We build heavy six-axis robots and sell them through integrators and spares dealers. We need an in-line wrist, the roll, tilt and tool-flange axes, for a robot whose arm, motors and controller already exist.

1. **Load.** Payload 210 kg, centred 240 mm ahead of the tool flange and 270 mm off its axis. Hold 1,120 N m in roll and tilt and 560 N m at the flange. Allow twice these torques for stops.
2. **Travel.** Roll ±350°, tilt ±125°, flange ±350°. Tilt needs a mechanical end stop; software limits the others.
3. **Speed.** 90, 100 and 170°/s in that order. No input may pass 3,000 rpm. The controller can correct fixed gear coupling between axes.
4. **Arm face.** Bore 200 mm. Fourteen M10 threads on a 222 mm circle, at 22.5° steps with two neighbours left out. One 10 mm dowel.
5. **Drives.** Three driven sleeves to DIN 5480. N17 x 1 x 15 and, round it, N38 x 1 x 36 lie on the centre line. A second N17 lies 64 mm off it. Shaft tips end 120, 76 and 71 mm behind the arm face.
6. **Tool face.** ISO 9409-1-160-6-M10.
7. **Size.** At most 850 mm from arm face to tool face, 255 mm from tilt axis to tool face, and 370 mm wide along the tilt axis.
8. **Mass.** 120 kg with lubricant.
9. **Environment.** IP65, in any attitude.
10. **Service.** A fitter exchanges the whole wrist without draining it. Each axis can be zeroed with a removable probe, tool left on.
11. **Supply.** 1,500 a year. This is a premium product: accuracy and life come before price, but we won't pay for needless special parts.
12. **Our works.** We machine castings and cut gears. We can't grind hardened gear flanks. Assembly is by hand, by a small team.

# The design

**What the load asks**

1. The payload weighs 210 × 9.81 = 2,060 N. Its lever to the flange axis is 0.27 m, so the flange holds 556 N m. With the tool face 230 mm from the tilt axis, the lever there is √(0.47² + 0.27²) = 0.542 m, or 1,117 N m. The head and flange, about 33 kg centred some 0.1 m out, add about 32 N m. Roll sees the same load when the head is tilted sideways.

2. I choose cycloidal reducers rated 1,200 N m for roll and tilt and 600 N m for the flange. Their peaks of 3,000 and 1,500 N m cover the doubled torques of 2,240 and 1,120 N m.

**Where the reduction happens**

3. Each reducer sits at its own axis. The alternative is to reduce the speed before the corner gears. A mitre gear of 75 mm pitch diameter would then carry 1,120 / 0.0375 = 30 kN at its teeth. Behind a 160:1 reduction it carries 7 N m, or 187 N.

4. The ratios follow from the 3,000 rpm limit.
   - Roll: 81 × 43/21 = 165.9, so 90°/s needs 2,490 rpm.
   - Tilt: 160, so 100°/s needs 2,670 rpm.
   - Flange: 95, so 170°/s needs 2,690 rpm.
   - Correcting the coupling adds only some tens of rpm. With the inputs held, 125° of tilt turns the flange 1.3°, and 350° of roll tilts the head 2.2°.

**Getting two drives round the tilting head**

5. The offset shaft drives roll. A 21-tooth pinion and a 43-tooth wheel of module 2 fit the given 64 mm centre distance exactly. The tilt tube and the flange's centre shaft run through the roll reducer, whose hollow input leaves 2 mm round the 44 mm tube.

6. Mitre gears on the tilt axis itself would put the two input shafts through the space where the head swings. The corner therefore lies in the fork's root, 204 mm behind the tilt axis. A cross shaft inside a hollow shaft takes both drives into one arm.

7. Two spur gears could span 204 mm, but each would be 208 mm over its tips and the gear case wider still. Three gears of 47, 55 and 47 teeth fit a case 180 mm wide. Both idlers share one pin, and the trains lie side by side under one cover.

8. At the tilt axis, the inner shaft crosses the head to the tilt reducer beside the slim arm. The hollow shaft drives a last mitre pair inside the head.

**Holding the head and its gear mesh**

9. A single arm would be lighter. The second arm has to reach the tilt axis anyway to carry the gears, and it also carries one gear of the last mitre pair. A 75 x 115 x 13 bearing there steadies the head. It slides on its journal, so side loads go into the slim arm alone.

10. That journal is the nose of the tilt cartridge. I estimate a peak of 15.8 kN on it. Twenty M5 screws grip with about 17.8 kN, so this cartridge uses all twenty. The other two carry only gears and use four each.

11. A side load springs the slim arm, by an estimated 0.34 mm, and closes the head's mesh. Both its gears are therefore shimmed 0.25 mm behind their mounting distance. The price is backlash: 0.39 mm here and 0.12 mm in the root give 0.51 / 27.5 / 95 rad, or 0.67 arcmin at the flange. The spur gears and the reducer add their own.

12. Tilt ends on two rubber buffers on the fork's slopes. Their middles lie 145 mm along the head, whose pads end at 144 mm, so only about half of each buffer is used.

**Gears without flank grinding**

13. The spur gears are hobbed from tempered 42CrMo4 and not hardened afterwards, because we can't correct quenching distortion. The spiral mitre gears are bought case-hardened and ground, in matched pairs.

14. Most hubs are shrunk on, and a key only clocks them. The two tilt spur gears go on inside the fork, where no anvil can back their shafts, so an M6 screw draws each onto a 1:10 taper. With 6.9 kN, friction 0.12 and 8 mm mean radius, the taper holds 6,900 × 0.12 × 0.008 / 0.17 = 39 N m. The doubled tilt load asks 2,240 / 160 / 0.8 = 17.5 N m at 80% efficiency.

15. Every mitre gear's place is set by its own shim, and a wave spring keeps it there.

**Castings, oil and exchange**

16. Fork, head and cover are aluminium A356, as they hang far out on the arm. Drum, input housing and neck ring are of the same alloy, and the input plate is aluminium 6061-T6. In iron and steel these four would bring the wrist to 139.5 kg, 19.5 kg over the limit. Aluminium saves 15.5 kg on the first three and 3.7 kg on the plate, at some cost in stiffness.

    The neck ring's foot is 20 mm thick. The doubled bending load, at most 4,600 N m, pulls its outermost screws with up to 7.5 kN, 16.5 mm outside the waist, and each screw has about 19 mm of the foot's width to itself. A 10 mm foot would see 7,500 × 16.5 × 6 / (19 × 10²) = 390 MPa, while the cast alloy yields at about 165 MPa. At 20 mm it sees 98 MPa; fatigue at the notch of its blend must still be worked out.

17. The wrist works in any attitude, so its oil rooms have no vents. Drum with input housing, fork and head hold 1.7, 3.3 and 2.0 litres, metered in to leave air for swelling. Twin-lip seals part the fills. O-rings and cover gasket are squeezed by a fifth.

18. Fourteen M10 x 170 screws run from the roll reducer's flange through drum and housing into the arm, outside the oil seals. Four M6 screws hold the drum together when the wrist is off, so it changes hands full of oil. There are no cables in the wrist; tool hoses run outside.

    Slings could slip and let the wrist crush a fitter, so it hangs from an M10 lifting eye to DIN 580, good for 230 kg, which is to come in the box but isn't in the model yet. Its thread sits in the solid root of the slim arm, 152 mm behind the tilt axis. By the masses of the pieces, the centre of mass lies there when the head is straight; an error of 10 mm would tip the wrist by 4°. The wrist is first rolled until the slim arm is on top, and spare wrists are packed that way. The tilt axis then stands upright, so the head can't swing down. The mounting screws at the foot's flats can be reached in this pose and come out last.

19. Roll and tilt are probed at notched pins. The flange is probed at a notch in its skirt, which a tool leaves free.

**Making it at 1,500 a year**

- Fork and head: sand cast round cores, T6 heat treated, milled. The cores form the oil rooms.
- Cover: gravity die cast, with its joint face milled.
- Drum, input housing and neck ring: sand cast, T6 heat treated, turned and drilled.
- Input plate: turned from aluminium bar and drilled.
- Boss, hub and tool flange: turned from steel and drilled.
- Shafts and cartridges: turned, with seats ground. Seal tracks are hardened, and seals climb onto shaft tracks over 15° cones.
- Cartridge shims: laser cut. Gasket: die cut.
- Bought: reducers, mitre gears, bearings, seals, shim rings, springs, buffers, probe cartridges and plugs.

**Building it**

1. Build and shim the three bearing cartridges on the bench.
2. Fit bearing, output cartridge and both reducers to the head, and slide it into the fork.
3. Fit the hub, then the tilt and cross cartridges. Tighten the hub's screws last, once the head has settled in line with its bearing.
4. Fit spur gears, idlers, gasket and cover.
5. Build the neck with tube and centre shaft, and screw it to the fork from behind. Check both root meshes through the M36 plug opening.
6. Add roll reducer, drum and input housing, then tool flange, buffers and probes.
7. Test for leaks, meter in the oil, run in and set the zeros.

**Check against the brief**

- Holding torque: met at 1,150 of 1,200 N m in roll and tilt, and 556 of 600 N m at the flange. The first margin is only 4%, but even twice the head's estimated share would give 1,181 N m.
- Doubled torque: within the reducers' peaks. The tilt cartridge's grip has only about 13% in hand, less than tightening by torque scatters. Its spigot must fit the fork's bore more closely, so that the bore takes the load, and is then to be tested.
- Bending on the roll bearings: in the worst pose, with the head tilted some 30°, the payload lies straight ahead at 0.414 + 0.542 = 0.956 m, which gives 1,970 N m, about 2,300 with own weight, against 3,400 rated. A doubled load, 4,600 N m, would pass the rating, so the momentary limit must be confirmed and tested before release. If it lies lower, roll needs a reducer with larger main bearings, at more mass.
- Travel: met at ±350° in roll and flange. Tilt has no margin, as the pads touch the buffers at 125°, and casting tolerances can cut it short. At 100°/s the payload brings ½ × 210 × 0.542² × 1.745² = 94 J. To stay within 2,240 N m, evenly springing rubber must give 2 × 94 / 2,240 × 133 = 11 mm, its whole thickness. The buffers must be thicker, set back, and moved inward until the pads cover them. Stop life is then to be tested.
- Speed: met, all inputs below 3,000 rpm.
- Arm, drive and tool faces: met, with a 200 mm spigot, fourteen M10 on 222 mm, shaft tips at 120, 76 and 71 mm, and six M10 on 160 mm.
- Size: met at 776 of 850, 230 of 255 and 334 of 370 mm.
- Mass: missed by an estimated 0.7 kg. From 139.5 kg in iron and steel, aluminium takes 15.5 and 3.7 kg, and the thicker foot and longer screws add 0.4 kg, which gives 120.7 kg with oil and mounting screws. The second arm and three full-size reducers are the cause. Before release, the input boss must be made of aluminium 6061-T6 instead of steel, which saves 0.6 kg, and the tool flange's 60 mm bore, 17 mm long, must be opened to 95 mm, which saves another 0.57 kg. That leaves some 119.5 kg, to be weighed. The model has neither change yet.
- IP65, and oiling in every attitude: to be tested, once the warm rooms' pressure on the lip seals is worked out.
- Exchange undrained and zeroing with the tool on: met by layout; zeroing accuracy and the balance on the lifting eye are to be tested.
- Works' limits: met, as no hardened gear flank is ground here.
- Accuracy and life: not shown. Total backlash, the aluminium parts' give, and the life of gears, bearings and reducers must be calculated before release.
- Price and capacity for 1,500 a year: not costed. Prices and machine hours are needed, and the makers must say whether the reducers and twin-lip seals are stock types.

design.py (build123d, millimetres) builds the pieces and their assembly, and ends with product, the parts list, where each made piece names the folder of its shop programs. Its other words: bodies: what moves as one, the first standing still; joins: how the copies of a body hold; joints: a tree, each at 0 in the pose drawn; stops: copies that meet at the end of a range; couples: gears, screws, belts and cables; order: each copy with the way it comes from, and how far; show: about six seconds of the product at work; stands: false if it is held, hung or bolted down; mounted: what a wall, door or bench holds; tube: a soft hose that may be pinched shut; part_of: the larger machine; yearly: how many are made in a year; spec: the ratings, loads, sizes and flows of such a product; turn: leaves its place by turning; tools: tool points with their payload; fills: oil, gas, sand, potting or vacuum in a vessel, not drawn; tolerances: datums, sizes and fits that matter, by piece. Part 1 of 4:

FILE: design.py
"""In-line wrist, axes 4, 5 and 6, of a heavy six-axis robot.

Stations count from the wrist centre: y runs to the tool flange, x along the tilt axis to the covered arm.
The host drives three splined inputs. The offset shaft rolls the fork, the tube tilts the head, and the
centre shaft turns the flange, each through a cycloidal reducer. The wrist has no electrics of its own.
Drum, fork and head each hold their own fill of gear oil, with two plugs each; twin-lip seals part the fills.
Every mitre gear thrusts away from its cone point, onto a shim of its own, and a wave spring keeps it there.
"""

import functools
import math
from collections import namedtuple

from build123d import *


# ---- Axes
AXIS_Z = 121
DRUM_ROLL = -7.5
ROLL_RANGE, TILT_RANGE, TURN_RANGE = 350, 125, 350
FLANGE_Y = 230
PAYLOAD = 210  # kg
LOAD_AHEAD, LOAD_ASIDE = 240, 270  # its centre, from the middle of the flange
TORQUES = {"roll": 1120, "tilt": 1120, "turn": 560}  # N m that the payload asks at rest
# the oil is metered in: the rooms have no vent, and the air over it takes up its swelling; input housing and drum share one room
OIL = {"Input housing": 0.8, "Drum": 0.9, "Fork": 3.3, "Head": 2}  # litres of ISO VG 150

# ---- Fits and standard parts
EDGE, LEAD_IN = 0.5, 1
BREAK = 0.4  # the milled edges of the castings that a hand meets are broken by so much, and drawn square
PILOT_PLAY, SPIGOT_PLAY, SEAL_GRIP = 0.04, 0.1, 0.2  # off the diameter of what carries a gear or reducer, and of the other spigots; a seal's lip and rubber case
RING_FIT, HUB_GRIP, TRACK_RELIEF = 0.01, 0.03, 0.1  # a bearing's grip on its shaft and play in its seat; a shrunk hub's grip; a seal's track under the journal beside it
DRAFT = 1.5
PITCH = {5: 0.8, 6: 1, 8: 1.25, 10: 1.5}
CLEARANCE = {5: 5.5, 6: 6.6, 8: 9, 10: 11}
COUNTERBORE = {6: 11, 8: 15, 10: 18}
CAP_HEAD = {5: (8.5, 4), 6: (10, 5), 8: (13, 6), 10: (16, 8)}  # ISO 4762: head, key
SUNK_HEAD = {6: (13.44, 4)}  # ISO 10642: head, key
DRILL_POINT, JIG_DRILL_POINT = 140, 118
CORD, GROOVE_DEPTH, GROOVE_WIDTH = 3, 2.4, 4  # O-rings
# every hub is shrunk on or drawn onto a taper, and its grip alone carries one and a half times the peak torque or more; the key clocks it, and is of one light section, as the large shafts are hollow
# the mitre gears are warmed to 150 C at most, which spares their case, and pressed home with the shaft's far end on an anvil
KEY_B, KEY_L, SHORT_KEY_L, KEY_IN_SHAFT, KEY_IN_HUB = 5, 16, 12, 3, 2.3  # DIN 6885
DOWEL_D, DOWEL_L, DOWEL_HOLE, DOWEL_SLOT = 8, 20, 11, 9
WASHER_T = {10: 1, 12: 1.5, 18: 1.5, 36: 2}  # DIN 7603 sealing rings
WASHER_D = {10: 14, 12: 16, 18: 22, 36: 42}
Plug = namedtuple("Plug", "d pitch length collar thick key socket head seat")  # DIN 908 and 910
FILL_PLUG = Plug(18, 1.5, 12, 23, 4, 8, 7.5, 0, 26)
DRAIN_PLUG = Plug(18, 1.5, 12, 23, 4, 17, 0, 7, 26)
COVER_PLUG = Plug(12, 1.5, 12, 17, 3, 6, 7, 0, 19)
HEAD_PLUG = Plug(10, 1, 8, 14, 3, 5, 5, 0, 16)
INSPECTION_PLUG = Plug(36, 1.5, 16, 42, 5, 19, 10.5, 0, 45)
Clip = namedtuple("Clip", "thick slot groove lug back hole gap grams")
SHAFT_CLIPS = {17: Clip(1, 1.1, 16.2, 3.8, 2.3, 1.7, 3.3, 0.8), 20: Clip(1.2, 1.3, 19, 4, 2.6, 2, 3.6, 1.3), 60: Clip(2, 2.15, 57, 7.4, 5.8, 2.5, 6.3, 13.3)}  # DIN 471
BORE_CLIPS = {30: Clip(1.2, 1.3, 31.4, 4.8, 3, 2, 5.5, 2.1), 42: Clip(1.75, 1.85, 44.5, 5.9, 4.1, 2.5, 7.1, 5.4), 62: Clip(2, 2.15, 65, 7.3, 5.5, 2.5, 8.1, 10.5)}  # DIN 472
Wave = namedtuple("Wave", "outer bore thick height free newtons grams")
WAVES = {30: Wave(29.6, 24.7, 0.5, 2, 3.1, 90, 0.8), 62: Wave(61.6, 52.3, 0.9, 2.5, 5.2, 250, 5.9)}  # wave springs by their bearing's seat


class Ring(namedtuple("Ring", "bore outer width")):
    @property
    def journal(self):
        """The shaft that grips a turning inner ring, m5."""
        return self.bore + RING_FIT

    @property
    def seat(self):
        """The bore in which an outer ring slides, H6."""
        return self.outer + RING_FIT


B6201, B6903, B6004, B6908, B16015 = Ring(12, 32, 10), Ring(17, 30, 7), Ring(20, 42, 12), Ring(40, 62, 12), Ring(75, 115, 13)  # bearings
DEEP_GROOVE, ANGULAR = 0.57, 0.86  # how much of their circle a bearing's balls fill
CENTRE_SEAL, ROLL_SEAL, TUBE_SEAL, HEAD_SEAL = Ring(20, 28, 6), Ring(20, 35, 7), Ring(40, 56, 8), Ring(75, 95, 5)  # lip seals
OIL_SEAL, SLEEVE_SEAL = Ring(48, 62, 8), Ring(17, 28, 7)  # twin-lip seals
SMALL_SHIM, FAR_SHIM, NECK_SHIM, PAIR_SHIM = Ring(22, 30, 1), Ring(22, 32, 1), Ring(50, 62, 1), Ring(40, 50, 1)
CONE = 15  # degrees: the lead-in over which a seal's lip climbs onto its track

# ---- Gears
# the spur gears are finish-hobbed from tempered steel to grade 7 and never quenched, as hardened flanks can't be ground here
MODULE, BACKLASH = 2, 0.08
ROLL_PINION_Z, ROLL_WHEEL_Z, SIDE_GEAR_Z, IDLER_Z = 21, 43, 47, 55
BEVEL_MODULE, BEVEL_FACE, BEVEL_BACKLASH, SPIRAL = 2.5, 10, 0.06, 20  # ground spiral mitres, bought as matched pairs; at this spiral they never pull inward
SMALL_BEVEL_Z, LARGE_BEVEL_Z = 22, 30
SPLINE_ANGLE, SPLINE_PLAY, SOCKET_PLAY, HOB_RUN_OUT = 30, 0.03, 0.06, 10  # the plays come off the shaft's tooth and onto the reducer's space


class Splines(namedtuple("Splines", "d teeth")):
    """Involute splines after DIN 5480, module 1."""

    @property
    def tip(self):
        return self.d - 0.2

    @property
    def root(self):
        return self.d - 2.4

    @property
    def thickness(self):
        """Of tooth and space, on the pitch circle."""
        return math.pi / 2 + (self.d - self.teeth - 1.1) * math.tan(math.radians(SPLINE_ANGLE))


W15, W17, W25, W38 = Splines(15, 13), Splines(17, 15), Splines(25, 24), Splines(38, 36)

# ---- Reducers; z = 0 is the face of the case that is screwed down
Reducer = namedtuple("Reducer", "ratio pilot_d rear flange_d flange barrel_d front output carrier_d shaft_d columns")
ROLL = Reducer(81, 190, 34, 237, 29, 204, 66, 68, 176, 64, 12)
TILT = Reducer(159, 190, 18, 242, 26, 204, 61, 63, 176, 36, 8)
TURN = Reducer(95, 160, 13, 210, 24, 180, 54, 61, 150, 36, 8)
MAIN_BEARING_W, CARRIER_T, REDUCER_SEAL_W, INPUT_COVER_T = 13, 22, 8, 2
COLUMN_D, CAM_RISE = 18, 4
OUTPUT_PILOT_D, OUTPUT_PILOT_L, OUTPUT_CIRCLE = 130, 9, 160
INPUT_DEPTH, HOLLOW_D = 36, 48
PRY_SLOT, ROLL_PRY_ANGLE, TILT_PRY_ANGLE = (4, 16, 3), -22.5, -9  # deep, long, wide: in the seam under the case's flange, with its twin opposite

# ---- Drum
PLATE_Y, DRUM_Y, ROLL_CASE_Y = -542, -488, -421
HOUSING_L, DRUM_L = DRUM_Y - PLATE_Y, ROLL_CASE_Y - DRUM_Y
DRUM_D, DRUM_PILOT_D, DRUM_PILOT_L = 240, 204, 9
PLATE_D, PLATE_RIM, ARM_PILOT_D, PLATE_T = 238, 4, 200, 24  # the face that fits the host's arm
MOUNT_CIRCLE, MOUNT_STEP, MOUNT_SCREW_L = 222, 22.5, 170
MOUNT_ANGLES = [MOUNT_STEP * (k + 0.5) for k in range(1, 15)]
CLAMP_ANGLES, CLAMP_SINK, CLAMP_SCREW_L = [-MOUNT_STEP / 2, MOUNT_STEP / 2, MOUNT_STEP, 180 + MOUNT_STEP], 7, 100
JACK_SCREW_L = 25  # parked at the top of the roll reducer's flange, in the thread that pushes the reducer off the drum
DRUM_DOWEL_ANGLE, DRUM_DOWEL_L, ROLL_MARK_ANGLE = 2 * MOUNT_STEP, 85, 180  # one dowel through the drum clocks the roll reducer to the input housing
ARM_DOWEL_D, ARM_DOWEL_L, ARM_DOWEL_ANGLE = 10, 40, -MOUNT_STEP
OFFSET, OFFSET_ANGLE = MODULE * (ROLL_PINION_Z + ROLL_WHEEL_Z) / 2, -MOUNT_STEP / 2
BOSS_D, BOSS_T, SLEEVE_D, BOSS_L, BOSS_BORE, BOSS_PILOT_L = 98, 15, 55, 62, 47, 4
BOSS_CIRCLE, BOSS_SINK, BOSS_SCALLOP_D = 78, 4, 38
BOSS_ANGLES = [OFFSET_ANGLE + 60 + 120 * k for k in range(3)]
PLATE_CIRCLE, PLATE_ANGLES = 152, [OFFSET_ANGLE + 30 + 60 * k for k in range(6)]
PLATE_THREAD, BOSS_THREAD, CLAMP_THREAD = 18.5, 16, 13
PLATE_PILOT_L, PLATE_BORE, PLATE_RING_D, END_PLAY = 3, 50, 178, 0.2
WEB_T, WEB_SEAT, POCKET_D, HUB_D, HUB_H, ROLL_BOSS_D, ROLL_BOSS_H = 10, 8.5, 198, 80, 20, 56, 42
TUBE_LIP_D, ROLL_LIP_D, ROLL_SEAL_LIP_D, ROLL_SPACER_L = 55, 36, 30, 14
PLATE_RING_BORE = PLATE_RING_D + 2 * (GROOVE_WIDTH - CORD)
TUBE_FLOAT = 2  # between the plate and the tube's rear bearing
ROLL_SEAT = END_PLAY + 2 * B6004.width + ROLL_SPACER_L
FILL_Y, FILL_SINK, DRAIN_Y, DRAIN_ANGLE, DRAIN_SINK = -449, 6, -472, -5 * MOUNT_STEP, 1.5
OIL_WAY = (198, 24, 50)  # diameter, from, to: leads the oil from the filling port past the reducer's spigot

# ---- Input shafts
ROLL_TIP_Y, TUBE_TIP_Y, CENTRE_TIP_Y = -617, -622, -666
ROLL_SPLINE_L, TUBE_SPLINE_L, CENTRE_SPLINE_L, TIP_D, TIP_L = 46, 22, 39, 9, 7
WHEEL_Y, WHEEL_W, WHEEL_BORE, PINION_W = -478, 18, 60, 20
ROLL_SEAL_Y, CENTRE_BEARING_Y, CENTRE_SEAL_AT = -555, -613, 55
TUBE_D, TUBE_BORE, TUBE_HUB_D, CENTRE_D, CENTRE_SHOULDER_D = 44, 24, 38, 22, 19

# ---- Neck
NECK_Y, FOOT_Y = ROLL_CASE_Y + ROLL.output, -308
NECK_L = FOOT_Y - NECK_Y
NECK_D, NECK_RIM, WAIST_D, FOOT_D, FOOT_T, FOOT_BLEND = 204, 4, 187, 244, 20, 3
FOOT_CIRCLE, FOOT_ANGLES = 226, [side * (45 + 11.25 * k) for side in (1, -1) for k in range(9)]
CARRIER_ANGLES, NECK_SINK, NECK_THREAD = [15 + 30 * k for k in range(12)], 10.5, 24  # the screws come from behind, through the reducer's columns
NECK_PILOT_D, NECK_RING_D, NECK_BORE, NOSE_D, NECK_LIP = 90, 140, 70, 76, 4
GAUGE_LUG, GAUGE_LUG_R = (120, 26), 9  # reach and width; under the foot, for the roll's gauge cartridge

# ---- Bevel shafts and cartridges: distances from the point of the pitch cones
SMALL_FACE, SMALL_BACK, LARGE_FACE, CROSS_BACK, TUBE_BACK = 22.5, 44, 36, 58, 72
CARTRIDGE_NOSE, CARTRIDGE_STEP, CARTRIDGE_FLANGE, CARTRIDGE_END = 40, 59, 106, 118
CARTRIDGE_D, CARTRIDGE_FLANGE_D, CARTRIDGE_T, CARTRIDGE_RING = 80, 101, 6, 92
CARTRIDGE_CIRCLE, CARTRIDGE_SINK_D, SHIM_T = 92, 102, 0.5
CARTRIDGE_SEAT = CARTRIDGE_FLANGE - SHIM_T
# the tilt cartridge is also the head's journal, and is screwed down through every hole of its flange; the other two carry only gears, and use every fifth
CARTRIDGE_HOLES = [45 + 18 * k for k in range(20)]
CARTRIDGE_ANGLES = CARTRIDGE_HOLES[::5]
# a side load springs the slim arm and carries the head toward the tilt cartridge, so both mitre gears in the head stand behind their mounting distance, for more backlash
MESH_BACK = 0.25
NOSE_BEARING, END_BEARING, CARTRIDGE_RIB = 47, 96, (70, 74)
SHOULDER_D, HUB_NOSE_D, SLEEVE_NOSE_D, SLEEVE_HUB_D, SLEEVE_TAIL_D, SLEEVE_BORE, SLEEVE_END = 45, 49, 28, 39, 38, 18, 140
SIDE_SHAFT_D, SIDE_COLLAR_D, SIDE_HUB_D, SIDE_BEARING, SIDE_GEAR_X, SIDE_GEAR_END = 15, 20, 30, 128, 141, 160
# the tilt spur gears go on in the fork, where no anvil backs their shafts: an end screw draws each onto a taper of 1 in 10
TAPER, TAPER_X, SIDE_SHAFT_END, DRAW_GAP = 0.1, 139, 155, 1
END_PLATE_D, END_PLATE_T, END_PLATE_PLAY, END_SCREW_D, END_SCREW_L, END_THREAD = 22, 4.5, 0.5, 6, 16, 13
GEAR_W, TURN_GEAR_END, TILT_GEAR_BOSS = 12, 133, 0.5
TILT_SHAFT_X, TILT_SHAFT_D, OUTPUT_NECK_D, OUTPUT_END, INPUT_SPLINE_L = -85, 16, 30, 160, 25
IDLER_HUB_D, IDLER_L, IDLER_LIP, IDLER_HOLES, IDLER_HOLE_D, IDLER_HOLE_CIRCLE = 54, 18, 2, 5, 16, 78
PIN_SEAT_X, PIN_DEPTH, PIN_COLLAR_D, PIN_SCREW_X, PIN_END = 114, 14, 26, 144, 156
IDLER_XS = [x - (IDLER_L + GEAR_W) / 2 for x in (TURN_GEAR_END, SIDE_GEAR_X + TILT_GEAR_BOSS + GEAR_W)]

# ---- Fork
CROSS_Y = -MODULE * (SIDE_GEAR_Z + IDLER_Z)
IDLER_Y = CROSS_Y / 2
FORK_TOP, RING_R, RING_BLEND, FORK_EDGE, FORK_BLEND = 94, 103.5, 150, 6, 8
CASE_R, JOINT_X, CHEEK_X, TILT_CASE_X = 90, 129, 58.5, -70
OUTPUT_X, RECESS_X, RECESS_D, HUB_ANGLES = TILT_CASE_X - TILT.output, -146, 183, [15 * k for k in range(24)]
# y; slim side at mid height and at the top face; covered side at mid height and at the top face
FORK_ROWS = [(FOOT_Y, -122, -78, 122, 78), (-256, -128, -102, 123, 97), (-204, -141, -129, 122, 108), (-152, -155, -148, 112, 100), (-100, -163, -158, 95, 82),
             (-48, -166, -161, 80, 66), (4, -166, -161, 60, 46), (56, -166, -161, 45, 31), (108, -166, -161, 35, 21)]
SLOPE, GAP_X, CROTCH_FLAT_X, CROTCH_EDGE = 112, -135, 30, 5  # the crotch slopes as the head lies at either end of its tilt
# z; how far the back is rounded off the slope; corner at the slim arm; covered arm's wall; corner there
CROTCH_ROWS = [(0, 3, 42, 62, 30), (12, 0.5, 48, 65, 31), (24, 0, 55, 73, 32), (36, 0, 62, 84, 34), (48, 0, 70, 95, 36),
               (60, 0, 77, 104, 38), (72, 0, 85, 109, 40), (84, 0.5, 92, 111, 42), (96, 7, 102, 114, 46), (108, 24, 118, 121, 56)]
CHEEK = [(CHEEK_X, 79.5), (80, 84), (100, 87.5), (118, 89)]
LUG_X, LUG_Y, LUG_Z = 108, -306, 16
BUFFER_AT, BUFFER_D, BUFFER_SEAT, BUFFER_PLATE_T, BUFFER_STUD = 145, 54, 110, 3, 12
BUFFER_PRY_D, BUFFER_PRY_DEPTH = 4, 4  # a hole at the buffer's rim, to get a lever under it
LABEL_Y, LABEL_POCKET, LABEL_SINK, LABEL, LABEL_CORNER = -237, (87, 26), 3, (77, 18, 0.8), 1
RIVET_X, RIVET_D, RIVET_L, RIVET_HEAD, RIVET_HOLE = 35.5, 2, 5, (3.6, 1.3), 2.2  # ISO 8746
ARROW, ROLL_ARROWS, TILT_ARROWS, TURN_ARROWS = 11, (38, -275), (97, 31), (39, 129)
GAUGE_POCKET, GAUGE_POCKET_R, GAUGE_X, GAUGE_D, GAUGE_PITCH = (52, 32), 10, -148, 12, 1
LIFT_X, LIFT_Y, LIFT_SEAT_D, LIFT_THREAD = -150, -152, 28, 20  # for an M10 lifting eye: above the wrist's centre of mass when the slim arm is on top
FORK_DRAIN = (0, -242, DRAIN_SINK - FORK_TOP)  # in the underside; wide, so that both mitre meshes can be seen and gauged through it
WALL, ROOM_X, ROOM_Y, CASE_ROOM_R, FLOOR_X = 10, (-122, 106), -296, 74, 116
CARTRIDGE_BOSS_R, FAR_BOSS_R, DOWEL_BOSS_R, DOWEL_BOSS_H, CHEEK_POCKET_X = 58, 26, 13, 9, 72

# ---- Cover
GASKET_T, GASKET_SINK, GASKET_R = 1.5, 1.2, 87  # the cover's rim seats on the fork and squeezes the gasket by a fifth
COVER_X = JOINT_X
COVER_BAND, COVER_TOP, COVER_SEAT, COVER_NOTCH_D = 7, 168, 142, 16
COVER_CROWN = [(88.5, COVER_X + COVER_BAND), (77, 152), (55, 163), (22, COVER_TOP)]  # radius, x
COVER_ROOM = [(72, COVER_X), (67.5, 146), (53.5, 157.5), (22, 162.5)]
COVER_SCREW_R, COVER_SCREW_STEP = 81, 60
COVER_SCREWS = [(y, side * z) for side in (1, -1) for y, z in (
    (COVER_SCREW_R * math.sin(math.radians(45)), COVER_SCREW_R * math.cos(math.radians(45))),
    *((-COVER_SCREW_STEP * k, COVER_SCREW_R) for k in range(4)),
    (CROSS_Y - COVER_SCREW_R * math.sin(math.radians(32)), COVER_SCREW_R * math.cos(math.radians(32))))]
COVER_FILL, COVER_FILL_X, COVER_BOSS_X, COVER_BOSS_D = (-48, 48), 160, 148, 24

# ---- Head and flange
HEAD_X, NOSE_Y, NOSE_R, NOSE_TOP, NOSE_EDGE, SCOOP_EDGE, HEAD_BLEND = 57, 144, 106, 92, 12, 5, 20
BARREL = [(-46, 120), (-24, 117), (0, 109), (25, 96), (45, 85), (HEAD_X, 79)]  # x, radius
SCOOP = [(20, -10), (43, 35), (50, 73), (59, 94), (73, 105), (92, 111), (125, 114)]  # x, y
SCOOP_CROWN, CASE_RELIEF_R, CHEEK_RELIEF_R = 11, 122, 82
PAD_W, PAD_Y, PAD_TOP = 60, 84, 96
RIB_X, RIB_Y, RIB_Z = (-44, 34), -119, 24
RIB_WALL, RIB_ROOM_R = 12, 5  # the rib is cored out from inside, to the barrel's wall
PORT_ANGLE, PORT_Y, PORT_R, PORT_PAD_Z, PORT_SINK, PORT_D = 84, 129, 120, 24, 1.5, 8
BUMP_X, BUMP_Y, BUMP_R = 90, 133, 21
TILT_CIRCLE, TILT_DOWEL_ANGLE, TILT_MARK_ANGLE = 222, 90, 270
TILT_ANGLES = [a for a in range(0, 360, 18) if a not in (TILT_DOWEL_ANGLE, TILT_MARK_ANGLE)]
TURN_CIRCLE, TURN_STEP, POINTER_ANGLE = 195, 12, -66
HOLDER_ANGLE = -126  # the holder of the flange's gauge cartridge, under the nose
HOLDER_ANGLES = [HOLDER_ANGLE - TURN_STEP, HOLDER_ANGLE + TURN_STEP]
HOLDER_T, HOLDER_W, HOLDER_RADII, HOLDER_POST, HOLDER_AXIS = 5, 58, (90.5, 103, 113), (20, 38), 28  # foot; its inner edge and the post's two faces; width and height
TURN_ANGLES = [a for side in (1, -1) for a in range(side * 30, side * 151, side * TURN_STEP) if a not in (POINTER_ANGLE, HOLDER_ANGLE)]
TILT_POCKET_X, TURN_POCKET_Y = TILT_CASE_X + TILT.rear + 2, NOSE_Y - TURN.rear - 3
HEAD_ROOM = [(TILT_POCKET_X, 90), (-38, 90), (-28, 103), (0, 98), (25, 85), (36.5, 78)]  # x, radius
HEAD_BOSS_Y, HEAD_BORE_Y, HEAD_BOSS_R, WINDOW, WINDOW_Z = 67, 54, 51, (60, 18), 67
HEAD_SHOULDER_X = HEAD_X - HEAD_SEAL.width - EDGE
HEAD_SEAT_D = B16015.outer - 0.07  # R7, as the alloy grows away from the ring when warm; the bearing has C4 clearance for it
KEEPER_X, KEEPER_Z, KEEPER_SEAT_D, KEEPER_THREAD = HEAD_SHOULDER_X - B16015.width, 63, 16, 13  # two washers clamp that ring on its shoulder
KEEPER_D, KEEPER_BORE, KEEPER_T = 15, 5.3, 1  # ISO 7093
HUB_FLANGE_D, HUB_T, HUB_RIM_D, HUB_RIM_H, HUB_DISH, HUB_FLOOR = 181, 5, 138, 12, (124, 112), 9
TOOL_Y = NOSE_Y + TURN.output
TOOL_T, SKIRT_L, TOOL_PILOT_L, TOOL_BORE, TOOL_SCREW_CIRCLE, TOOL_SINK = FLANGE_Y - TOOL_Y, 19, 5, 60, 126, 11
TOOL_DOWEL_ANGLE = 180
TOOL_RINGS, TOOL_GROOVES = [(192, 5), (196, 16)], [(188, 2.5), (189, 4)]  # diameter and end; floor and width
ISO_D, ISO_BORE, ISO_BORE_L, ISO_CIRCLE, ISO_PIN, ISO_PIN_L = 200, 100, 8, 160, 10, 12  # ISO 9409-1-160-6-M10
ISO_ANGLES = [30 + 60 * k for k in range(6)]
MARK_D, MARK_H, POINTER_H, MARK_SHANK, MARK_NOTCH = 13, 10, 17, 12, 1.5
SKIRT_NOTCH_L, PROBE_GAP = 14, 1


# ---- Frames: local z runs along the axis, local x points up
FLIP = Rot(180, 0, 0)
RADIAL = Rot(0, 90, 0)


def fore(y, x=0, z=0):
    return Plane((x, y, z), x_dir=(0, 0, 1), z_dir=(0, 1, 0)).location


def aft(y, x=0, z=0):
    return fore(y, x, z) * FLIP


def right(x, y=0, z=0):
    return Plane((x, y, z), x_dir=(0, 0, 1), z_dir=(1, 0, 0)).location


def left(x, y=0, z=0):
    return right(x, y, z) * FLIP


def up(z):
    return Pos(0, 0, z)


def spin(angle):
    return Rot(0, 0, angle)


def around(circle, angles, z=0):
    return [spin(a) * Pos(circle / 2, 0, z) for a in angles]


def on_slope(distance, side=1):
    """A buffer's place: z points at the head's pad when the head is tilted to that side."""
    return Rot(side * TILT_RANGE, 0, 0) * Pos(0, BUFFER_AT, side * distance) * Rot(90 + 90 * side, 0, 0)


def port(side):
    return fore(PORT_Y) * spin(-90 + side * (90 - PORT_ANGLE)) * Pos(PORT_R - PORT_SINK, 0, 0) * RADIAL


def drum_port(angle, y, sink):
    return spin(angle) * Pos(DRUM_D / 2 - sink, 0, y - DRUM_Y) * RADIAL


def key_place(d, z):
    return Pos(d / 2 - KEY_IN_SHAFT, 0, z) * RADIAL


# ---- Turned outlines: (diameter, z) from the low end to the high one; a third number is that corner's chamfer
Turned = namedtuple("Turned", "outer bore grooves recesses", defaults=((), (), ()))


def steps(z, *runs):
    """Cylinders one after another, each (diameter, end) or (diameter, end, chamfer)."""
    points = []
    for d, end, *edge in runs:
        points += [(d, z, *edge), (d, end, *edge)]
        z = end
    return points


def cone_l(small, large):
    """Length of a seal's lead-in."""
    return round((large - small) / 2 / math.tan(math.radians(CONE)))


def lead_in(small, large, z):
    """The cone from the diameter small at z up to a track."""
    return [(small, z, 0), (large, z + cone_l(small, large))]


def contours(shape, extra=lambda d, inside: 0):
    """Outer and inner contour as (radius, z) with their square edges chamfered; extra gives radial stock, into which a cone runs on."""
    bore = list(shape.bore) or [(0, shape.outer[0][1]), (0, shape.outer[-1][1])]
    given = [(p, False) for p in shape.outer] + [(p, True) for p in reversed(bore)]
    loop = []
    for k, (p, inside) in enumerate(given):
        stock = extra(p[0], inside) * (-1 if inside else 1)
        slopes = [2 * (p[1] - q[1]) / (p[0] - q[0]) for q, _ in (given[k - 1], given[(k + 1) % len(given)]) if q[0] != p[0] and not extra(q[0], inside)]
        loop.append((p[0] / 2 + stock, p[1] + stock * sum(slopes)))
    chains = {False: [], True: []}
    for k, (p, inside) in enumerate(given):
        a, b, c = (Vector(*loop[i % len(loop)]) for i in (k - 1, k, k + 1))
        come, go = b - a, c - b
        edge = min(p[2] if len(p) > 2 else EDGE, 0.45 * come.length, 0.45 * go.length)
        if b.X > 0 and edge > 0.1 and come.cross(go).Z > 0 and abs(come.dot(go)) < 1e-6:
            edge += extra(p[0], inside)
            chains[inside] += [b - come.normalized() * edge, b + go.normalized() * edge]
        else:
            chains[inside].append(b)
    return [(p.X, p.Y) for p in chains[False]], [(p.X, p.Y) for p in reversed(chains[True])]


def half_section(shape):
    outer, bore = contours(shape)
    with BuildSketch(Plane.XZ) as section:
        Polygon(*outer, *reversed(bore), align=None)
        for d, z0, z1 in shape.grooves:
            with Locations((d / 2, z0)):
                Rectangle(20, z1 - z0, align=Align.MIN, mode=Mode.SUBTRACT)
        for d, z0, z1 in shape.recesses:
            with Locations((0, z0)):
                Rectangle(d / 2, z1 - z0, align=Align.MIN, mode=Mode.SUBTRACT)
    return section.sketch


def ring_groove(d, z):
    return d - 2 * GROOVE_DEPTH, z - GROOVE_WIDTH / 2, z + GROOVE_WIDTH / 2


def clip_groove(clip, z, way=1):
    """The groove of a circlip that bears on a face at z and stands off it that way."""
    return clip.groove, *sorted((z, z + way * clip.slot))


# ---- Holes, as solids that point down from their mouth
def hole(*profile):
    with BuildPart() as tool:
        with BuildSketch(Plane.XZ):
            Polygon((0, 0), *reversed([(r, -depth) for r, depth in profile]), align=None)
        revolve(axis=Axis.Z)
    return tool.part


def point(d, angle=DRILL_POINT):
    return d / 2 / math.tan(math.radians(angle / 2))


def tap_drill(d, depth, pitch=None):
    """Diameter and full depth of the drilled hole under a blind thread."""
    pitch = pitch or PITCH[d]
    return round(d - pitch + 0.01, 1), depth + 1.6 * pitch


def chamfered(d, edge):
    return [(d / 2 + edge, 0), (d / 2, edge)] if edge else [(d / 2, 0)]


def tapped(d, depth, edge=0):
    core, deep = tap_drill(d, depth)
    return hole(*chamfered(d, edge), (d / 2, depth), (core / 2, depth), (core / 2, deep), (0, deep + point(core)))


def ream_drill(d, depth):
    return d - (0.2 if d <= 13 else 0.5), depth + 1


def reamed(d, depth):
    core, deep = ream_drill(d, depth)
    return hole((d / 2 + EDGE, 0), (d / 2, EDGE), (d / 2, depth), (core / 2, depth), (core / 2, deep), (0, deep + point(core)))


def plain(d, depth):
    return hole((d / 2, 0), (d / 2, depth), (0, depth))


def drilled(d, depth):
    return hole((d / 2, 0), (d / 2, depth), (0, depth + point(d, JIG_DRILL_POINT)))


def seat(d, depth, edge=LEAD_IN):
    return hole((d / 2 + edge, 0), (d / 2, edge), (d / 2, depth), (0, depth))


def counterbored(d, sink, depth, edge=0):
    return hole(*chamfered(COUNTERBORE[d], edge), (COUNTERBORE[d] / 2, sink), (CLEARANCE[d] / 2, sink), (CLEARANCE[d] / 2, depth), (0, depth))


def plug_port(plug, depth):
    """A thread through a wall, under a spot face."""
    return Pos(0, 0, 25) * hole((plug.seat / 2, 0), (plug.seat / 2, 25), (plug.d / 2, 25), (plug.d / 2, 25 + depth), (0, 25 + depth))


def keyseat(length=KEY_L):
    with BuildPart() as slot:
        with BuildSketch():
            SlotOverall(length, KEY_B)
        extrude(amount=2 * KEY_B)
    return slot.part


def keyway(bore):
    with BuildPart() as slot:
        Box(bore / 2 + KEY_IN_HUB, KEY_B, 200, align=(Align.MIN, Align.CENTER, Align.CENTER))
    return slot.part


# ---- Teeth; one tooth of every gear points along local x
def tip_d(teeth):
    return MODULE * (teeth + 2)


def flank(module, teeth, angle, backlash, heights=(-0.95, -0.5, 0, 0.55, 1.1)):
    """One side of a tooth gap as (radius, angle from the gap's middle), from the root's rounding out past the tip."""
    pitch_r, angle = module * teeth / 2, math.radians(angle)
    base_r = pitch_r * math.cos(angle)
    involute = lambda a: math.tan(a) - a
    half = lambda r: (math.pi * module / 2 + backlash) / (2 * pitch_r) - involute(angle) + involute(math.acos(min(1, base_r / r)))
    return [(r, half(r)) for r in (pitch_r + module * k for k in heights)]


def gap_face(side, root, place):
    """A tooth gap from one flank and the root's radius; place turns (radius, angle) into a point."""
    one, other = ([place(r, way * a) for r, a in side] for way in (1, -1))
    over = place(side[-1][0] * 1.05, 0)
    return Face(Wire([Edge.make_spline(one), Edge.make_line(one[-1], over), Edge.make_line(over, other[-1]), Edge.make_spline(other),
                      Edge.make_three_point_arc(other[0], place(root, 0), one[0])]))


def flat_gap(side, root, z):
    return gap_face(side, root, lambda r, a: Vector(r * math.cos(a), r * math.sin(a), z))


def spur_gaps(teeth, z):
    gap = flat_gap(flank(MODULE, teeth, 20, BACKLASH), MODULE * (teeth / 2 - 1.25), z)
    return [spin((k + 0.5) * 360 / teeth) * gap for k in range(teeth)]


def spline_gaps(size, z, socket=False):
    """The gaps of a shaft, or the teeth of its socket; one lies along local x."""
    root, play, rounding = (size.d / 2 - 1, -SOCKET_PLAY, 0.03) if socket else (size.root / 2, SPLINE_PLAY, 0.15)
    heights = [r - size.teeth / 2 for r in (root + rounding, root + 0.5, root + 0.9, size.d / 2 + 0.1)]
    gap = flat_gap(flank(1, size.teeth, SPLINE_ANGLE, math.pi / 2 - size.thickness + play, heights), root, z)
    return [spin(k * 360 / size.teeth) * gap for k in range(size.teeth)]


def spline_relief(size, z):
    return size.root - 0.2, z, z + HOB_RUN_OUT


def mitre(teeth, rise, toe=False):
    """(diameter, z) on a mitre gear's back cone, or on its front cone, so many modules above the pitch line."""
    r, step = BEVEL_MODULE * teeth / 2, BEVEL_MODULE * rise / math.sqrt(2)
    scale = 1 - toe * BEVEL_FACE / (r * math.sqrt(2))
    return 2 * (r + step) * scale, (r - step) * scale


def mitre_outer(teeth, hub_d):
    """From the toe over the tips, and down the back cone to the hub."""
    crown_d = math.floor(mitre(teeth, 1)[0])
    return [(*mitre(teeth, 1, True), 0), (crown_d, crown_d * mitre(teeth, 1)[1] / mitre(teeth, 1)[0]), (crown_d, BEVEL_MODULE * teeth - crown_d / 2), (hub_d, BEVEL_MODULE * teeth - hub_d / 2)]


def mitre_dish(teeth, z):
    """The front cone, from a land at the toe in to the depth z."""
    d, front = mitre(teeth, 1, True)
    return [(d - 0.8, front), (d - 0.8 - 2 * (z - front), z)]


def mitre_gap(teeth):
    """Heel section of the gap that lies about local x."""
    r = BEVEL_MODULE * teeth / 2

    def place(radius, angle):
        out, turn = radius / math.sqrt(2), angle * math.sqrt(2)
        p = Vector(out * math.cos(turn), out * math.sin(turn), 2 * r - out)
        return p * (2 * r / (p.X + p.Z))

    return gap_face(flank(BEVEL_MODULE, teeth * math.sqrt(2), 20, BEVEL_BACKLASH), r * math.sqrt(2) - 1.25 * BEVEL_MODULE, place)


def mitre_gaps(teeth, hand):
    """Hand is 1 for a right-hand spiral and -1 for a left-hand one."""
    heel, toe = mitre_gap(teeth).outer_wire(), mitre(teeth, 0, True)[0] / mitre(teeth, 0)[0] - 0.04
    twist = lambda k: hand * math.degrees(math.tan(math.radians(SPIRAL)) * math.sqrt(2) * math.log(k))
    gap = Solid.make_loft([spin(twist(k)) * heel.scale(k, about=(0, 0, 0)) for k in (toe, (toe + 1.04) / 2, 1.04)])
    return [spin((k + 0.5) * 360 / teeth) * gap for k in range(teeth)]


# ---- Drum
PLATE = Turned(steps(-PLATE_T, (ARM_PILOT_D - SPIGOT_PLAY, -PLATE_RIM, LEAD_IN), (PLATE_D, 0), (B6908.outer - PILOT_PLAY, PLATE_PILOT_L)),
               steps(-PLATE_T, (TUBE_SEAL.outer, -PLATE_RIM, LEAD_IN), (PLATE_BORE, PLATE_PILOT_L)))
OFFSET_PLACE = spin(OFFSET_ANGLE) * Pos(OFFSET, 0, 0)
ROLL_SEAL_SEAT = ROLL_SEAL_Y + ROLL_SEAL.width - PLATE_Y + PLATE_T


def make_input_plate():
    with BuildPart() as plate:
        revolve(half_section(PLATE), Axis.Z)
        with Locations(*around(MOUNT_CIRCLE, MOUNT_ANGLES)):
            add(plain(CLEARANCE[10], PLATE_RIM), mode=Mode.SUBTRACT)
        with Locations(*around(MOUNT_CIRCLE, [ARM_DOWEL_ANGLE])):
            add(seat(ARM_DOWEL_D, PLATE_RIM, EDGE), mode=Mode.SUBTRACT)
        with Locations(*around(PLATE_CIRCLE, PLATE_ANGLES)):
            add(tapped(8, PLATE_THREAD), mode=Mode.SUBTRACT)
        with Locations(OFFSET_PLACE * Pos(0, 0, -PLATE_T) * FLIP):
            add(seat(ROLL_SEAL.outer, ROLL_SEAL_SEAT), mode=Mode.SUBTRACT)
            add(plain(ROLL_SEAL_LIP_D, PLATE_T), mode=Mode.SUBTRACT)
        with Locations(*[p * FLIP for p in around(BOSS_CIRCLE, BOSS_ANGLES, -PLATE_T)]):
            add(tapped(6, BOSS_THREAD), mode=Mode.SUBTRACT)
    return plate.part


BOSS = Turned(steps(-BOSS_L, (SLEEVE_D, -BOSS_T, LEAD_IN), (BOSS_D, 0, LEAD_IN), (TUBE_SEAL.outer - SPIGOT_PLAY, BOSS_PILOT_L)), steps(-BOSS_L, (BOSS_BORE, BOSS_PILOT_L)))


def make_input_boss():
    with BuildPart() as boss:
        revolve(half_section(BOSS), Axis.Z)
        with Locations(*[p * FLIP for p in around(BOSS_CIRCLE, BOSS_ANGLES, -BOSS_T)]):
            add(counterbored(6, BOSS_SINK, BOSS_T), mode=Mode.SUBTRACT)
        with Locations(OFFSET_PLACE):
            add(plain(BOSS_SCALLOP_D, BOSS_T), mode=Mode.SUBTRACT)
    return boss.part


HOUSING_STEP = HOUSING_L - DRUM_PILOT_L - 1
HOUSING = Turned(steps(0, (DRUM_D, HOUSING_L)), [(0, 0), (0, HOUSING_STEP), *steps(HOUSING_STEP, (DRUM_PILOT_D, HOUSING_L, LEAD_IN))])


@functools.cache
def housing_pocket():
    """The cast room of the input housing, round its two bearing bosses."""
    with BuildPart() as bosses:
        with BuildSketch():
            Circle(HUB_D / 2)
        extrude(amount=HUB_H, taper=2 * DRAFT)
        with BuildSketch():
            with Locations(OFFSET_PLACE * Pos(ROLL_BOSS_D / 2, 0, 0)):
                SlotCenterToCenter(ROLL_BOSS_D, ROLL_BOSS_D + 4)
        extrude(amount=ROLL_BOSS_H, taper=2 * DRAFT)
    with BuildPart() as pocket:
        with BuildSketch(Plane.XY.offset(HOUSING_L + 10)):
            Circle(POCKET_D / 2)
        extrude(amount=WEB_T - HOUSING_L - 10, taper=DRAFT)
        add(bosses.part, mode=Mode.SUBTRACT)
        fillet(pocket.edges().group_by(Axis.Z)[0], 4)
    return pocket.part


def make_input_housing():
    with BuildPart() as housing:
        revolve(half_section(HOUSING), Axis.Z)
        add(housing_pocket(), mode=Mode.SUBTRACT)
        with Locations(FLIP, up(HUB_H)):  # the tube's bearing floats in this bore, and enters it from the drum's side
            add(seat(B6908.seat, HUB_H), mode=Mode.SUBTRACT)
        with Locations(OFFSET_PLACE * FLIP):
            add(seat(B6004.seat, ROLL_SEAT), mode=Mode.SUBTRACT)
            add(plain(ROLL_LIP_D, HOUSING_STEP), mode=Mode.SUBTRACT)
        with BuildSketch():  # O-ring groove
            Circle(PLATE_RING_D / 2 + GROOVE_WIDTH)
            Circle(PLATE_RING_D / 2, mode=Mode.SUBTRACT)
        extrude(amount=GROOVE_DEPTH, mode=Mode.SUBTRACT)
        with Locations(*around(MOUNT_CIRCLE, MOUNT_ANGLES, HOUSING_L)):
            add(plain(CLEARANCE[10], HOUSING_L), mode=Mode.SUBTRACT)
        with Locations(*around(MOUNT_CIRCLE, CLAMP_ANGLES, HOUSING_L)):
            add(tapped(6, CLAMP_THREAD), mode=Mode.SUBTRACT)
        with Locations(*around(PLATE_CIRCLE, PLATE_ANGLES, HUB_H)):
            add(counterbored(8, HUB_H - WEB_SEAT, HUB_H), mode=Mode.SUBTRACT)
        with Locations(around(MOUNT_CIRCLE, [ARM_DOWEL_ANGLE])[0] * FLIP):
            add(reamed(ARM_DOWEL_D, ARM_DOWEL_L - PLATE_T), mode=Mode.SUBTRACT)
        with Locations(*around(MOUNT_CIRCLE, [DRUM_DOWEL_ANGLE], HOUSING_L)):
            add(reamed(DOWEL_D, DOWEL_L / 2), mode=Mode.SUBTRACT)
    return housing.part


DRUM = Turned(steps(-DRUM_PILOT_L, (DRUM_PILOT_D - PILOT_PLAY, 0), (DRUM_D, DRUM_L)), steps(-DRUM_PILOT_L, (ROLL.pilot_d, DRUM_L, LEAD_IN)), [ring_groove(DRUM_PILOT_D, -DRUM_PILOT_L / 2)], [OIL_WAY])
FILL_PORT, DRAIN_PORT = drum_port(0, FILL_Y, FILL_SINK), drum_port(DRAIN_ANGLE, DRAIN_Y, DRAIN_SINK)
DRUM_DOWEL, = around(MOUNT_CIRCLE, [DRUM_DOWEL_ANGLE], DRUM_L)


def make_drum():
    with BuildPart() as drum:
        revolve(half_section(DRUM), Axis.Z)
        with Locations(*around(MOUNT_CIRCLE, MOUNT_ANGLES, DRUM_L)):
            add(plain(CLEARANCE[10], DRUM_L), mode=Mode.SUBTRACT)
        with Locations(*around(MOUNT_CIRCLE, CLAMP_ANGLES, DRUM_L)):
            add(plain(CLEARANCE[6], DRUM_L), mode=Mode.SUBTRACT)
        with Locations(DRUM_DOWEL):
            add(seat(DOWEL_D, DRUM_L, EDGE), mode=Mode.SUBTRACT)
        with Locations(FILL_PORT, DRAIN_PORT):
            add(plug_port(FILL_PLUG, 30), mode=Mode.SUBTRACT)
    return drum.part


ROLL_SPACER = Turned(steps(0, (B6004.outer - 0.2, ROLL_SPACER_L)), steps(0, (ROLL_LIP_D, ROLL_SPACER_L)))


def make_bearing_spacer():
    with BuildPart() as spacer:
        revolve(half_section(ROLL_SPACER), Axis.Z)
    return spacer.part


# ---- Inputs; z = 0 is the splined tip. The host's sleeves are DIN 5480 N17 x 1 x 15 on both shafts and N38 x 1 x 36 on the tube
def shaft_of(shape, keys=(), splines=()):
    """A turned shaft with keyseats at (diameter, z) and splines of (size, from, length)."""
    with BuildPart() as shaft:
        revolve(half_section(shape), Axis.Z)
        for size, z, length in splines:
            extrude(spline_gaps(size, z), length, dir=(0, 0, 1), mode=Mode.SUBTRACT)
        for d, z in keys:
            with Locations(key_place(d, z)):
                add(keyseat(), mode=Mode.SUBTRACT)
    return shaft.part


def pointed_tip(length):
    return [(TIP_D, 0), *steps(TIP_L, (W17.tip, length + HOB_RUN_OUT, 0))]


PINION_END = WHEEL_Y + (WHEEL_W + PINION_W) / 2 - ROLL_TIP_Y
ROLL_TRACK_D, ROLL_CLIP = ROLL_SEAL.bore - TRACK_RELIEF, PLATE_Y + END_PLAY - ROLL_TIP_Y
ROLL_SHAFT = Turned([*pointed_tip(ROLL_SPLINE_L)[:-1], *lead_in(W17.tip, ROLL_TRACK_D, ROLL_SPLINE_L + HOB_RUN_OUT), (ROLL_TRACK_D, ROLL_CLIP),
                     *steps(ROLL_CLIP, (B6004.journal, PLATE_Y + ROLL_SEAT - ROLL_TIP_Y), (PIN_COLLAR_D, PINION_END - PINION_W), (tip_d(ROLL_PINION_Z), PINION_END))],
                    grooves=[spline_relief(W17, ROLL_SPLINE_L), clip_groove(SHAFT_CLIPS[20], ROLL_CLIP, -1)])


def make_roll_input_shaft():
    with BuildPart() as shaft:
        add(shaft_of(ROLL_SHAFT, splines=[(W17, 0, ROLL_SPLINE_L)]))
        extrude(spur_gaps(ROLL_PINION_Z, PINION_END - PINION_W), PINION_W, dir=(0, 0, 1), mode=Mode.SUBTRACT)
    return shaft.part


def on_tube(distance):
    return CROSS_Y - distance - TUBE_TIP_Y


NECK_PAIR = TUBE_BACK + 2 * B6908.width + PAIR_SHIM.width  # where the neck's two bearings end
NECK_SEAL = NECK_PAIR + NECK_SHIM.width + NECK_LIP
TUBE_L, TUBE_TRACK_D = on_tube(SMALL_BACK), TUBE_SEAL.bore - TRACK_RELIEF
TUBE_JOURNAL, TUBE_BEARING = (PLATE_Y + z - TUBE_TIP_Y for z in (0, PLATE_PILOT_L + TUBE_FLOAT))
TUBE_KEYS = [(TUBE_HUB_D, on_tube(TUBE_BACK - KEY_L / 2 - 2))]
CENTRE_SHIM, CENTRE_SPRING = SMALL_BACK + B6903.width + SMALL_SHIM.width, CENTRE_BEARING_Y + B6903.width
MOUTH_D = B6903.seat + RING_FIT  # the gear's hub, shrunk on over it, closes it to a fit
TUBE = Turned([(W38.tip, 0, LEAD_IN), *lead_in(W38.tip, TUBE_TRACK_D, TUBE_SPLINE_L + HOB_RUN_OUT), (TUBE_TRACK_D, TUBE_JOURNAL),
               *steps(TUBE_JOURNAL, (B6908.journal, TUBE_BEARING + B6908.width)), (TUBE_D, TUBE_BEARING + B6908.width),
               *lead_in(TUBE_D, OIL_SEAL.bore, on_tube(NECK_SEAL + OIL_SEAL.width + 10)), (OIL_SEAL.bore, on_tube(NECK_PAIR + 2)),
               *steps(on_tube(NECK_PAIR + 2), (SHOULDER_D, on_tube(NECK_PAIR)), (B6908.journal, on_tube(TUBE_BACK + EDGE), 0.3), (TUBE_HUB_D + HUB_GRIP, TUBE_L))],
              steps(0, (B6903.seat, CENTRE_SPRING + WAVES[30].height - TUBE_TIP_Y), (TUBE_BORE, on_tube(CENTRE_SEAL_AT + CENTRE_SEAL.width)),
                    (CENTRE_SEAL.outer, on_tube(CENTRE_SHIM), 0.3), (MOUTH_D, TUBE_L)),
              [spline_relief(W38, TUBE_SPLINE_L)])


def make_tilt_input_tube():
    return shaft_of(TUBE, TUBE_KEYS, [(W38, 0, TUBE_SPLINE_L)])


def on_centre(distance):
    return CROSS_Y - distance - CENTRE_TIP_Y


SMALL_KEY, SIDE_SEAT_D = (SMALL_FACE + SMALL_BACK) / 2, SIDE_SHAFT_D + HUB_GRIP
CENTRE_KEYS, CENTRE_SHOULDER = [(SIDE_SHAFT_D, on_centre(SMALL_KEY))], on_centre(SMALL_BACK + B6903.width)
CENTRE_SHAFT = Turned([*pointed_tip(CENTRE_SPLINE_L),
                       *steps(CENTRE_SPLINE_L + HOB_RUN_OUT, (B6903.journal, CENTRE_SPRING + EDGE - CENTRE_TIP_Y), (CENTRE_D, on_centre(CENTRE_SEAL_AT + CENTRE_SEAL.width + 3)),
                              (CENTRE_SEAL.bore, CENTRE_SHOULDER - cone_l(CENTRE_SHOULDER_D, CENTRE_SEAL.bore))), (CENTRE_SHOULDER_D, CENTRE_SHOULDER),
                       *steps(CENTRE_SHOULDER, (B6903.journal, on_centre(SMALL_BACK + EDGE), 0.3), (SIDE_SEAT_D, on_centre(SMALL_FACE)))],
                      grooves=[spline_relief(W17, CENTRE_SPLINE_L), clip_groove(SHAFT_CLIPS[17], CENTRE_BEARING_Y + END_PLAY / 2 - CENTRE_TIP_Y, -1)])


def make_centre_input_shaft():
    return shaft_of(CENTRE_SHAFT, CENTRE_KEYS, [(W17, 0, CENTRE_SPLINE_L)])


# ---- Spur gears
TURN_GEAR_X = END_BEARING + B6908.width
TURN_GEAR_L, TILT_GEAR_L = TURN_GEAR_END - TURN_GEAR_X, SIDE_GEAR_END - SIDE_GEAR_X
END_PLATE_X, SIDE_KEY = SIDE_SHAFT_END + DRAW_GAP, (SIDE_GEAR_X + SIDE_SHAFT_END) / 2

TAPER_MOUTH_D, TAPER_KEY_D, TAPER_TIP_D, TAPER_THROAT_D = (B6903.journal - TAPER * (x - TAPER_X) for x in (SIDE_GEAR_X + EDGE, SIDE_KEY, SIDE_SHAFT_END, END_PLATE_X))
IDLER_SEAT_D = B6004.outer - 2 * RING_FIT  # N6: here the outer ring turns
ROLL_WHEEL = Turned(steps(0, (tip_d(ROLL_WHEEL_Z), WHEEL_W)), steps(0, (WHEEL_BORE - HUB_GRIP - RING_FIT, WHEEL_W)))
TURN_GEAR = Turned(steps(0, (HUB_NOSE_D, TURN_GEAR_L - GEAR_W), (tip_d(SIDE_GEAR_Z), TURN_GEAR_L)), steps(0, (SLEEVE_HUB_D, TURN_GEAR_L)))
TILT_GEAR = Turned(steps(0, (SIDE_HUB_D, TILT_GEAR_BOSS, 0), (tip_d(SIDE_GEAR_Z), TILT_GEAR_BOSS + GEAR_W), (SIDE_HUB_D, TILT_GEAR_L)),
                   [(TAPER_MOUTH_D + 2 * EDGE, 0), (TAPER_MOUTH_D, EDGE), (TAPER_THROAT_D, END_PLATE_X - SIDE_GEAR_X), *steps(END_PLATE_X - SIDE_GEAR_X, (END_PLATE_D + END_PLATE_PLAY, TILT_GEAR_L))])
END_PLATE = Turned(steps(0, (END_PLATE_D, END_PLATE_T)),
                   [*steps(0, (CLEARANCE[END_SCREW_D], END_PLATE_T - (SUNK_HEAD[END_SCREW_D][0] - CLEARANCE[END_SCREW_D]) / 2, 0)), (SUNK_HEAD[END_SCREW_D][0], END_PLATE_T)])
IDLER_TEETH = (IDLER_L - GEAR_W) / 2
IDLER = Turned(steps(0, (IDLER_HUB_D, IDLER_TEETH), (tip_d(IDLER_Z), IDLER_TEETH + GEAR_W), (IDLER_HUB_D, IDLER_L)), steps(0, (ROLL_LIP_D, IDLER_LIP), (IDLER_SEAT_D, IDLER_L)),
               recesses=[clip_groove(BORE_CLIPS[42], IDLER_LIP + B6004.width)])


def keyed_gear(shape, teeth, z, width, bore=0):
    with BuildPart() as gear:
        revolve(half_section(shape), Axis.Z)
        extrude(spur_gaps(teeth, z), width, dir=(0, 0, 1), mode=Mode.SUBTRACT)
        add(keyway(bore or shape.bore[0][0]), mode=Mode.SUBTRACT)
    return gear.part


def make_roll_wheel():
    return keyed_gear(ROLL_WHEEL, ROLL_WHEEL_Z, 0, WHEEL_W)


def make_flange_spur_gear():
    return keyed_gear(TURN_GEAR, SIDE_GEAR_Z, TURN_GEAR_L - GEAR_W, GEAR_W)


def make_tilt_spur_gear():
    return keyed_gear(TILT_GEAR, SIDE_GEAR_Z, TILT_GEAR_BOSS, GEAR_W, TAPER_KEY_D)


def make_end_plate():
    """Bears on the tilt spur gear and stays clear of the shaft's end, so that its screw draws the gear up the taper."""
    with BuildPart() as plate:
        revolve(half_section(END_PLATE), Axis.Z)
    return plate.part


def make_idler_gear():
    with BuildPart() as idler:
        revolve(half_section(IDLER), Axis.Z)
        extrude(spur_gaps(IDLER_Z, IDLER_TEETH), GEAR_W, dir=(0, 0, 1), mode=Mode.SUBTRACT)
        with PolarLocations(IDLER_HOLE_CIRCLE / 2, IDLER_HOLES):
            Hole(IDLER_HOLE_D / 2)
    return idler.part


PIN_CLIP = IDLER_XS[1] + IDLER_LIP + B6004.width
IDLER_PIN = Turned(steps(-PIN_DEPTH, (B6004.bore - PILOT_PLAY / 2, 0, LEAD_IN), (PIN_COLLAR_D, IDLER_XS[0] + IDLER_LIP - PIN_SEAT_X), (B6004.bore - RING_FIT, PIN_END - PIN_SEAT_X)),
                   steps(-PIN_DEPTH, (CLEARANCE[6], PIN_SCREW_X - PIN_SEAT_X, 0), (COUNTERBORE[6], PIN_END - PIN_SEAT_X, 0)), [clip_groove(SHAFT_CLIPS[20], PIN_CLIP - PIN_SEAT_X)])
IDLER_SPACER_L = IDLER_XS[1] - IDLER_XS[0] - B6004.width
IDLER_SPACER = Turned(steps(0, (PIN_COLLAR_D, IDLER_SPACER_L)), steps(0, (B6004.bore + 0.2, IDLER_SPACER_L)))


def make_idler_pin():
    with BuildPart() as pin:
        revolve(half_section(IDLER_PIN), Axis.Z)
    return pin.part


def make_idler_spacer():
    with BuildPart() as spacer:
        revolve(half_section(IDLER_SPACER), Axis.Z)
    return spacer.part


# ---- Mitre gears, which are bought, and their shafts; z = 0 is the cone point
def mitre_blank(teeth, back_d, bore, *hub):
    """The back cone runs down to back_d, and the hub's steps follow."""
    cones, face = mitre_outer(teeth, back_d), SMALL_FACE if teeth == SMALL_BEVEL_Z else LARGE_FACE
    runs = steps(cones[-1][1], *hub)
    return Turned(cones + runs[runs[0][0] == back_d:], [*mitre_dish(teeth, face), *steps(face, (bore, runs[-1][1], 0.3))])


TUBE_BEVEL = mitre_blank(LARGE_BEVEL_Z, 58, TUBE_HUB_D, (58, TUBE_BACK - 9), (HUB_NOSE_D, TUBE_BACK))
CROSS_BEVEL = mitre_blank(LARGE_BEVEL_Z, 62, SIDE_SHAFT_D, (SIDE_HUB_D - 2, CROSS_BACK - 1), (24, CROSS_BACK, 0))
CENTRE_BEVEL = mitre_blank(SMALL_BEVEL_Z, 44, SIDE_SHAFT_D, (SIDE_HUB_D, SMALL_BACK - 1), (24, SMALL_BACK, 0))
SLEEVE_BEVEL = mitre_blank(SMALL_BEVEL_Z, 44, SLEEVE_NOSE_D, (44, SMALL_BACK))


def spiral_mitre(shape, teeth, hand):
    with BuildPart() as gear:
        revolve(half_section(shape), Axis.Z)
        add(mitre_gaps(teeth, hand), mode=Mode.SUBTRACT)
        add(keyway(shape.bore[-1][0]), mode=Mode.SUBTRACT)
    return gear.part


def make_tube_bevel_gear():
    return spiral_mitre(TUBE_BEVEL, LARGE_BEVEL_Z, 1)


def make_cross_bevel_gear():
    return spiral_mitre(CROSS_BEVEL, LARGE_BEVEL_Z, -1)


def make_sleeve_bevel_gear():
    return spiral_mitre(SLEEVE_BEVEL, SMALL_BEVEL_Z, 1)


def make_centre_bevel_gear():
    return spiral_mitre(CENTRE_BEVEL, SMALL_BEVEL_Z, -1)


# a cartridge's shaft has a shoulder behind each bearing; the wave spring at the nose presses the pair onto the circlip at the far end, as the gear's thrust does
NOSE_SHOULDER, NOSE_SPRING = NOSE_BEARING + B6908.width, NOSE_BEARING - WAVES[62].height
SIDE_SPRING = SIDE_BEARING + B6903.width
SIDE_CLIP, SLEEVE_STEP = SIDE_SPRING + WAVES[30].height, SIDE_BEARING - SMALL_SHIM.width
SIDE_COLLAR, SLEEVE_SEAL_X = SIDE_BEARING - 3, SIDE_BEARING - SLEEVE_SEAL.width - 4
SLEEVE_KEYS, OUTPUT_KEYS = [(SLEEVE_NOSE_D, SMALL_KEY), (SLEEVE_HUB_D, (TURN_GEAR_X + SLEEVE_STEP) / 2 - EDGE)], [(SIDE_SHAFT_D, SMALL_KEY)]
CROSS_KEYS, TAPER_KEY = [(SIDE_SHAFT_D, -(LARGE_FACE + CROSS_BACK) / 2)], (TAPER_KEY_D, SIDE_KEY)
BEVEL_SLEEVE = Turned([*steps(SMALL_FACE, (SLEEVE_NOSE_D + HUB_GRIP, SMALL_BACK), (B6908.journal, NOSE_SHOULDER)), *lead_in(SHOULDER_D, OIL_SEAL.bore, NOSE_SHOULDER),
                       (OIL_SEAL.bore, END_BEARING - cone_l(SHOULDER_D, OIL_SEAL.bore)), (SHOULDER_D, END_BEARING),
                       *steps(END_BEARING, (B6908.journal, TURN_GEAR_X - 2)), *steps(TURN_GEAR_X, (SLEEVE_HUB_D + HUB_GRIP, SLEEVE_STEP - 1)), *steps(SLEEVE_STEP + 1, (SLEEVE_TAIL_D, SLEEVE_END))],
                      steps(SMALL_FACE, (SLEEVE_BORE, SLEEVE_SEAL_X), (SLEEVE_SEAL.outer, SLEEVE_STEP, 0.3), (B6903.seat, SLEEVE_END)),
                      recesses=[clip_groove(BORE_CLIPS[30], SIDE_CLIP + BORE_CLIPS[30].thick, -1)])
OUTPUT_SPLINE = OUTPUT_END - INPUT_SPLINE_L
OUTPUT_BEVEL = Turned(steps(SMALL_FACE, (SIDE_SEAT_D, SMALL_BACK), (B6908.journal, NOSE_SHOULDER), (SHOULDER_D, END_BEARING), (B6908.journal, TURN_GEAR_X),
                            (OUTPUT_NECK_D, CARTRIDGE_END), (W25.tip, OUTPUT_END, 1.5)), grooves=[spline_relief(W25, OUTPUT_SPLINE - HOB_RUN_OUT)])
# cross shaft and tilt shaft each have one bearing in the sleeve; the first runs on in the fork's far bearing, the second in its reducer's splines
SIDE_END = [*steps(SIDE_COLLAR, (SIDE_COLLAR_D, SIDE_BEARING), (B6903.journal, TAPER_X)), (TAPER_TIP_D, SIDE_SHAFT_END)]
SIDE_GROOVE, TILT_TRACK = clip_groove(SHAFT_CLIPS[17], SIDE_SPRING), SLEEVE_SEAL_X - 4
FAR_SEAT_X = -CROSS_BACK - B6201.width - FAR_SHIM.width
CROSS_SHAFT = Turned(steps(-CROSS_BACK - B6201.width, (B6201.journal, EDGE - CROSS_BACK), (SIDE_SEAT_D, -LARGE_FACE), (B6903.bore, SIDE_COLLAR, 0.3)) + SIDE_END, grooves=[SIDE_GROOVE])
TILT_BODY = TILT_SHAFT_X + INPUT_SPLINE_L + HOB_RUN_OUT
TILT_SHAFT = Turned([(W15.tip, TILT_SHAFT_X, 1.5), *lead_in(W15.tip, TILT_SHAFT_D, TILT_BODY), *lead_in(TILT_SHAFT_D, SLEEVE_SEAL.bore, TILT_TRACK), (SLEEVE_SEAL.bore, SIDE_COLLAR), *SIDE_END],
                    grooves=[spline_relief(W15, TILT_BODY - HOB_RUN_OUT), SIDE_GROOVE])
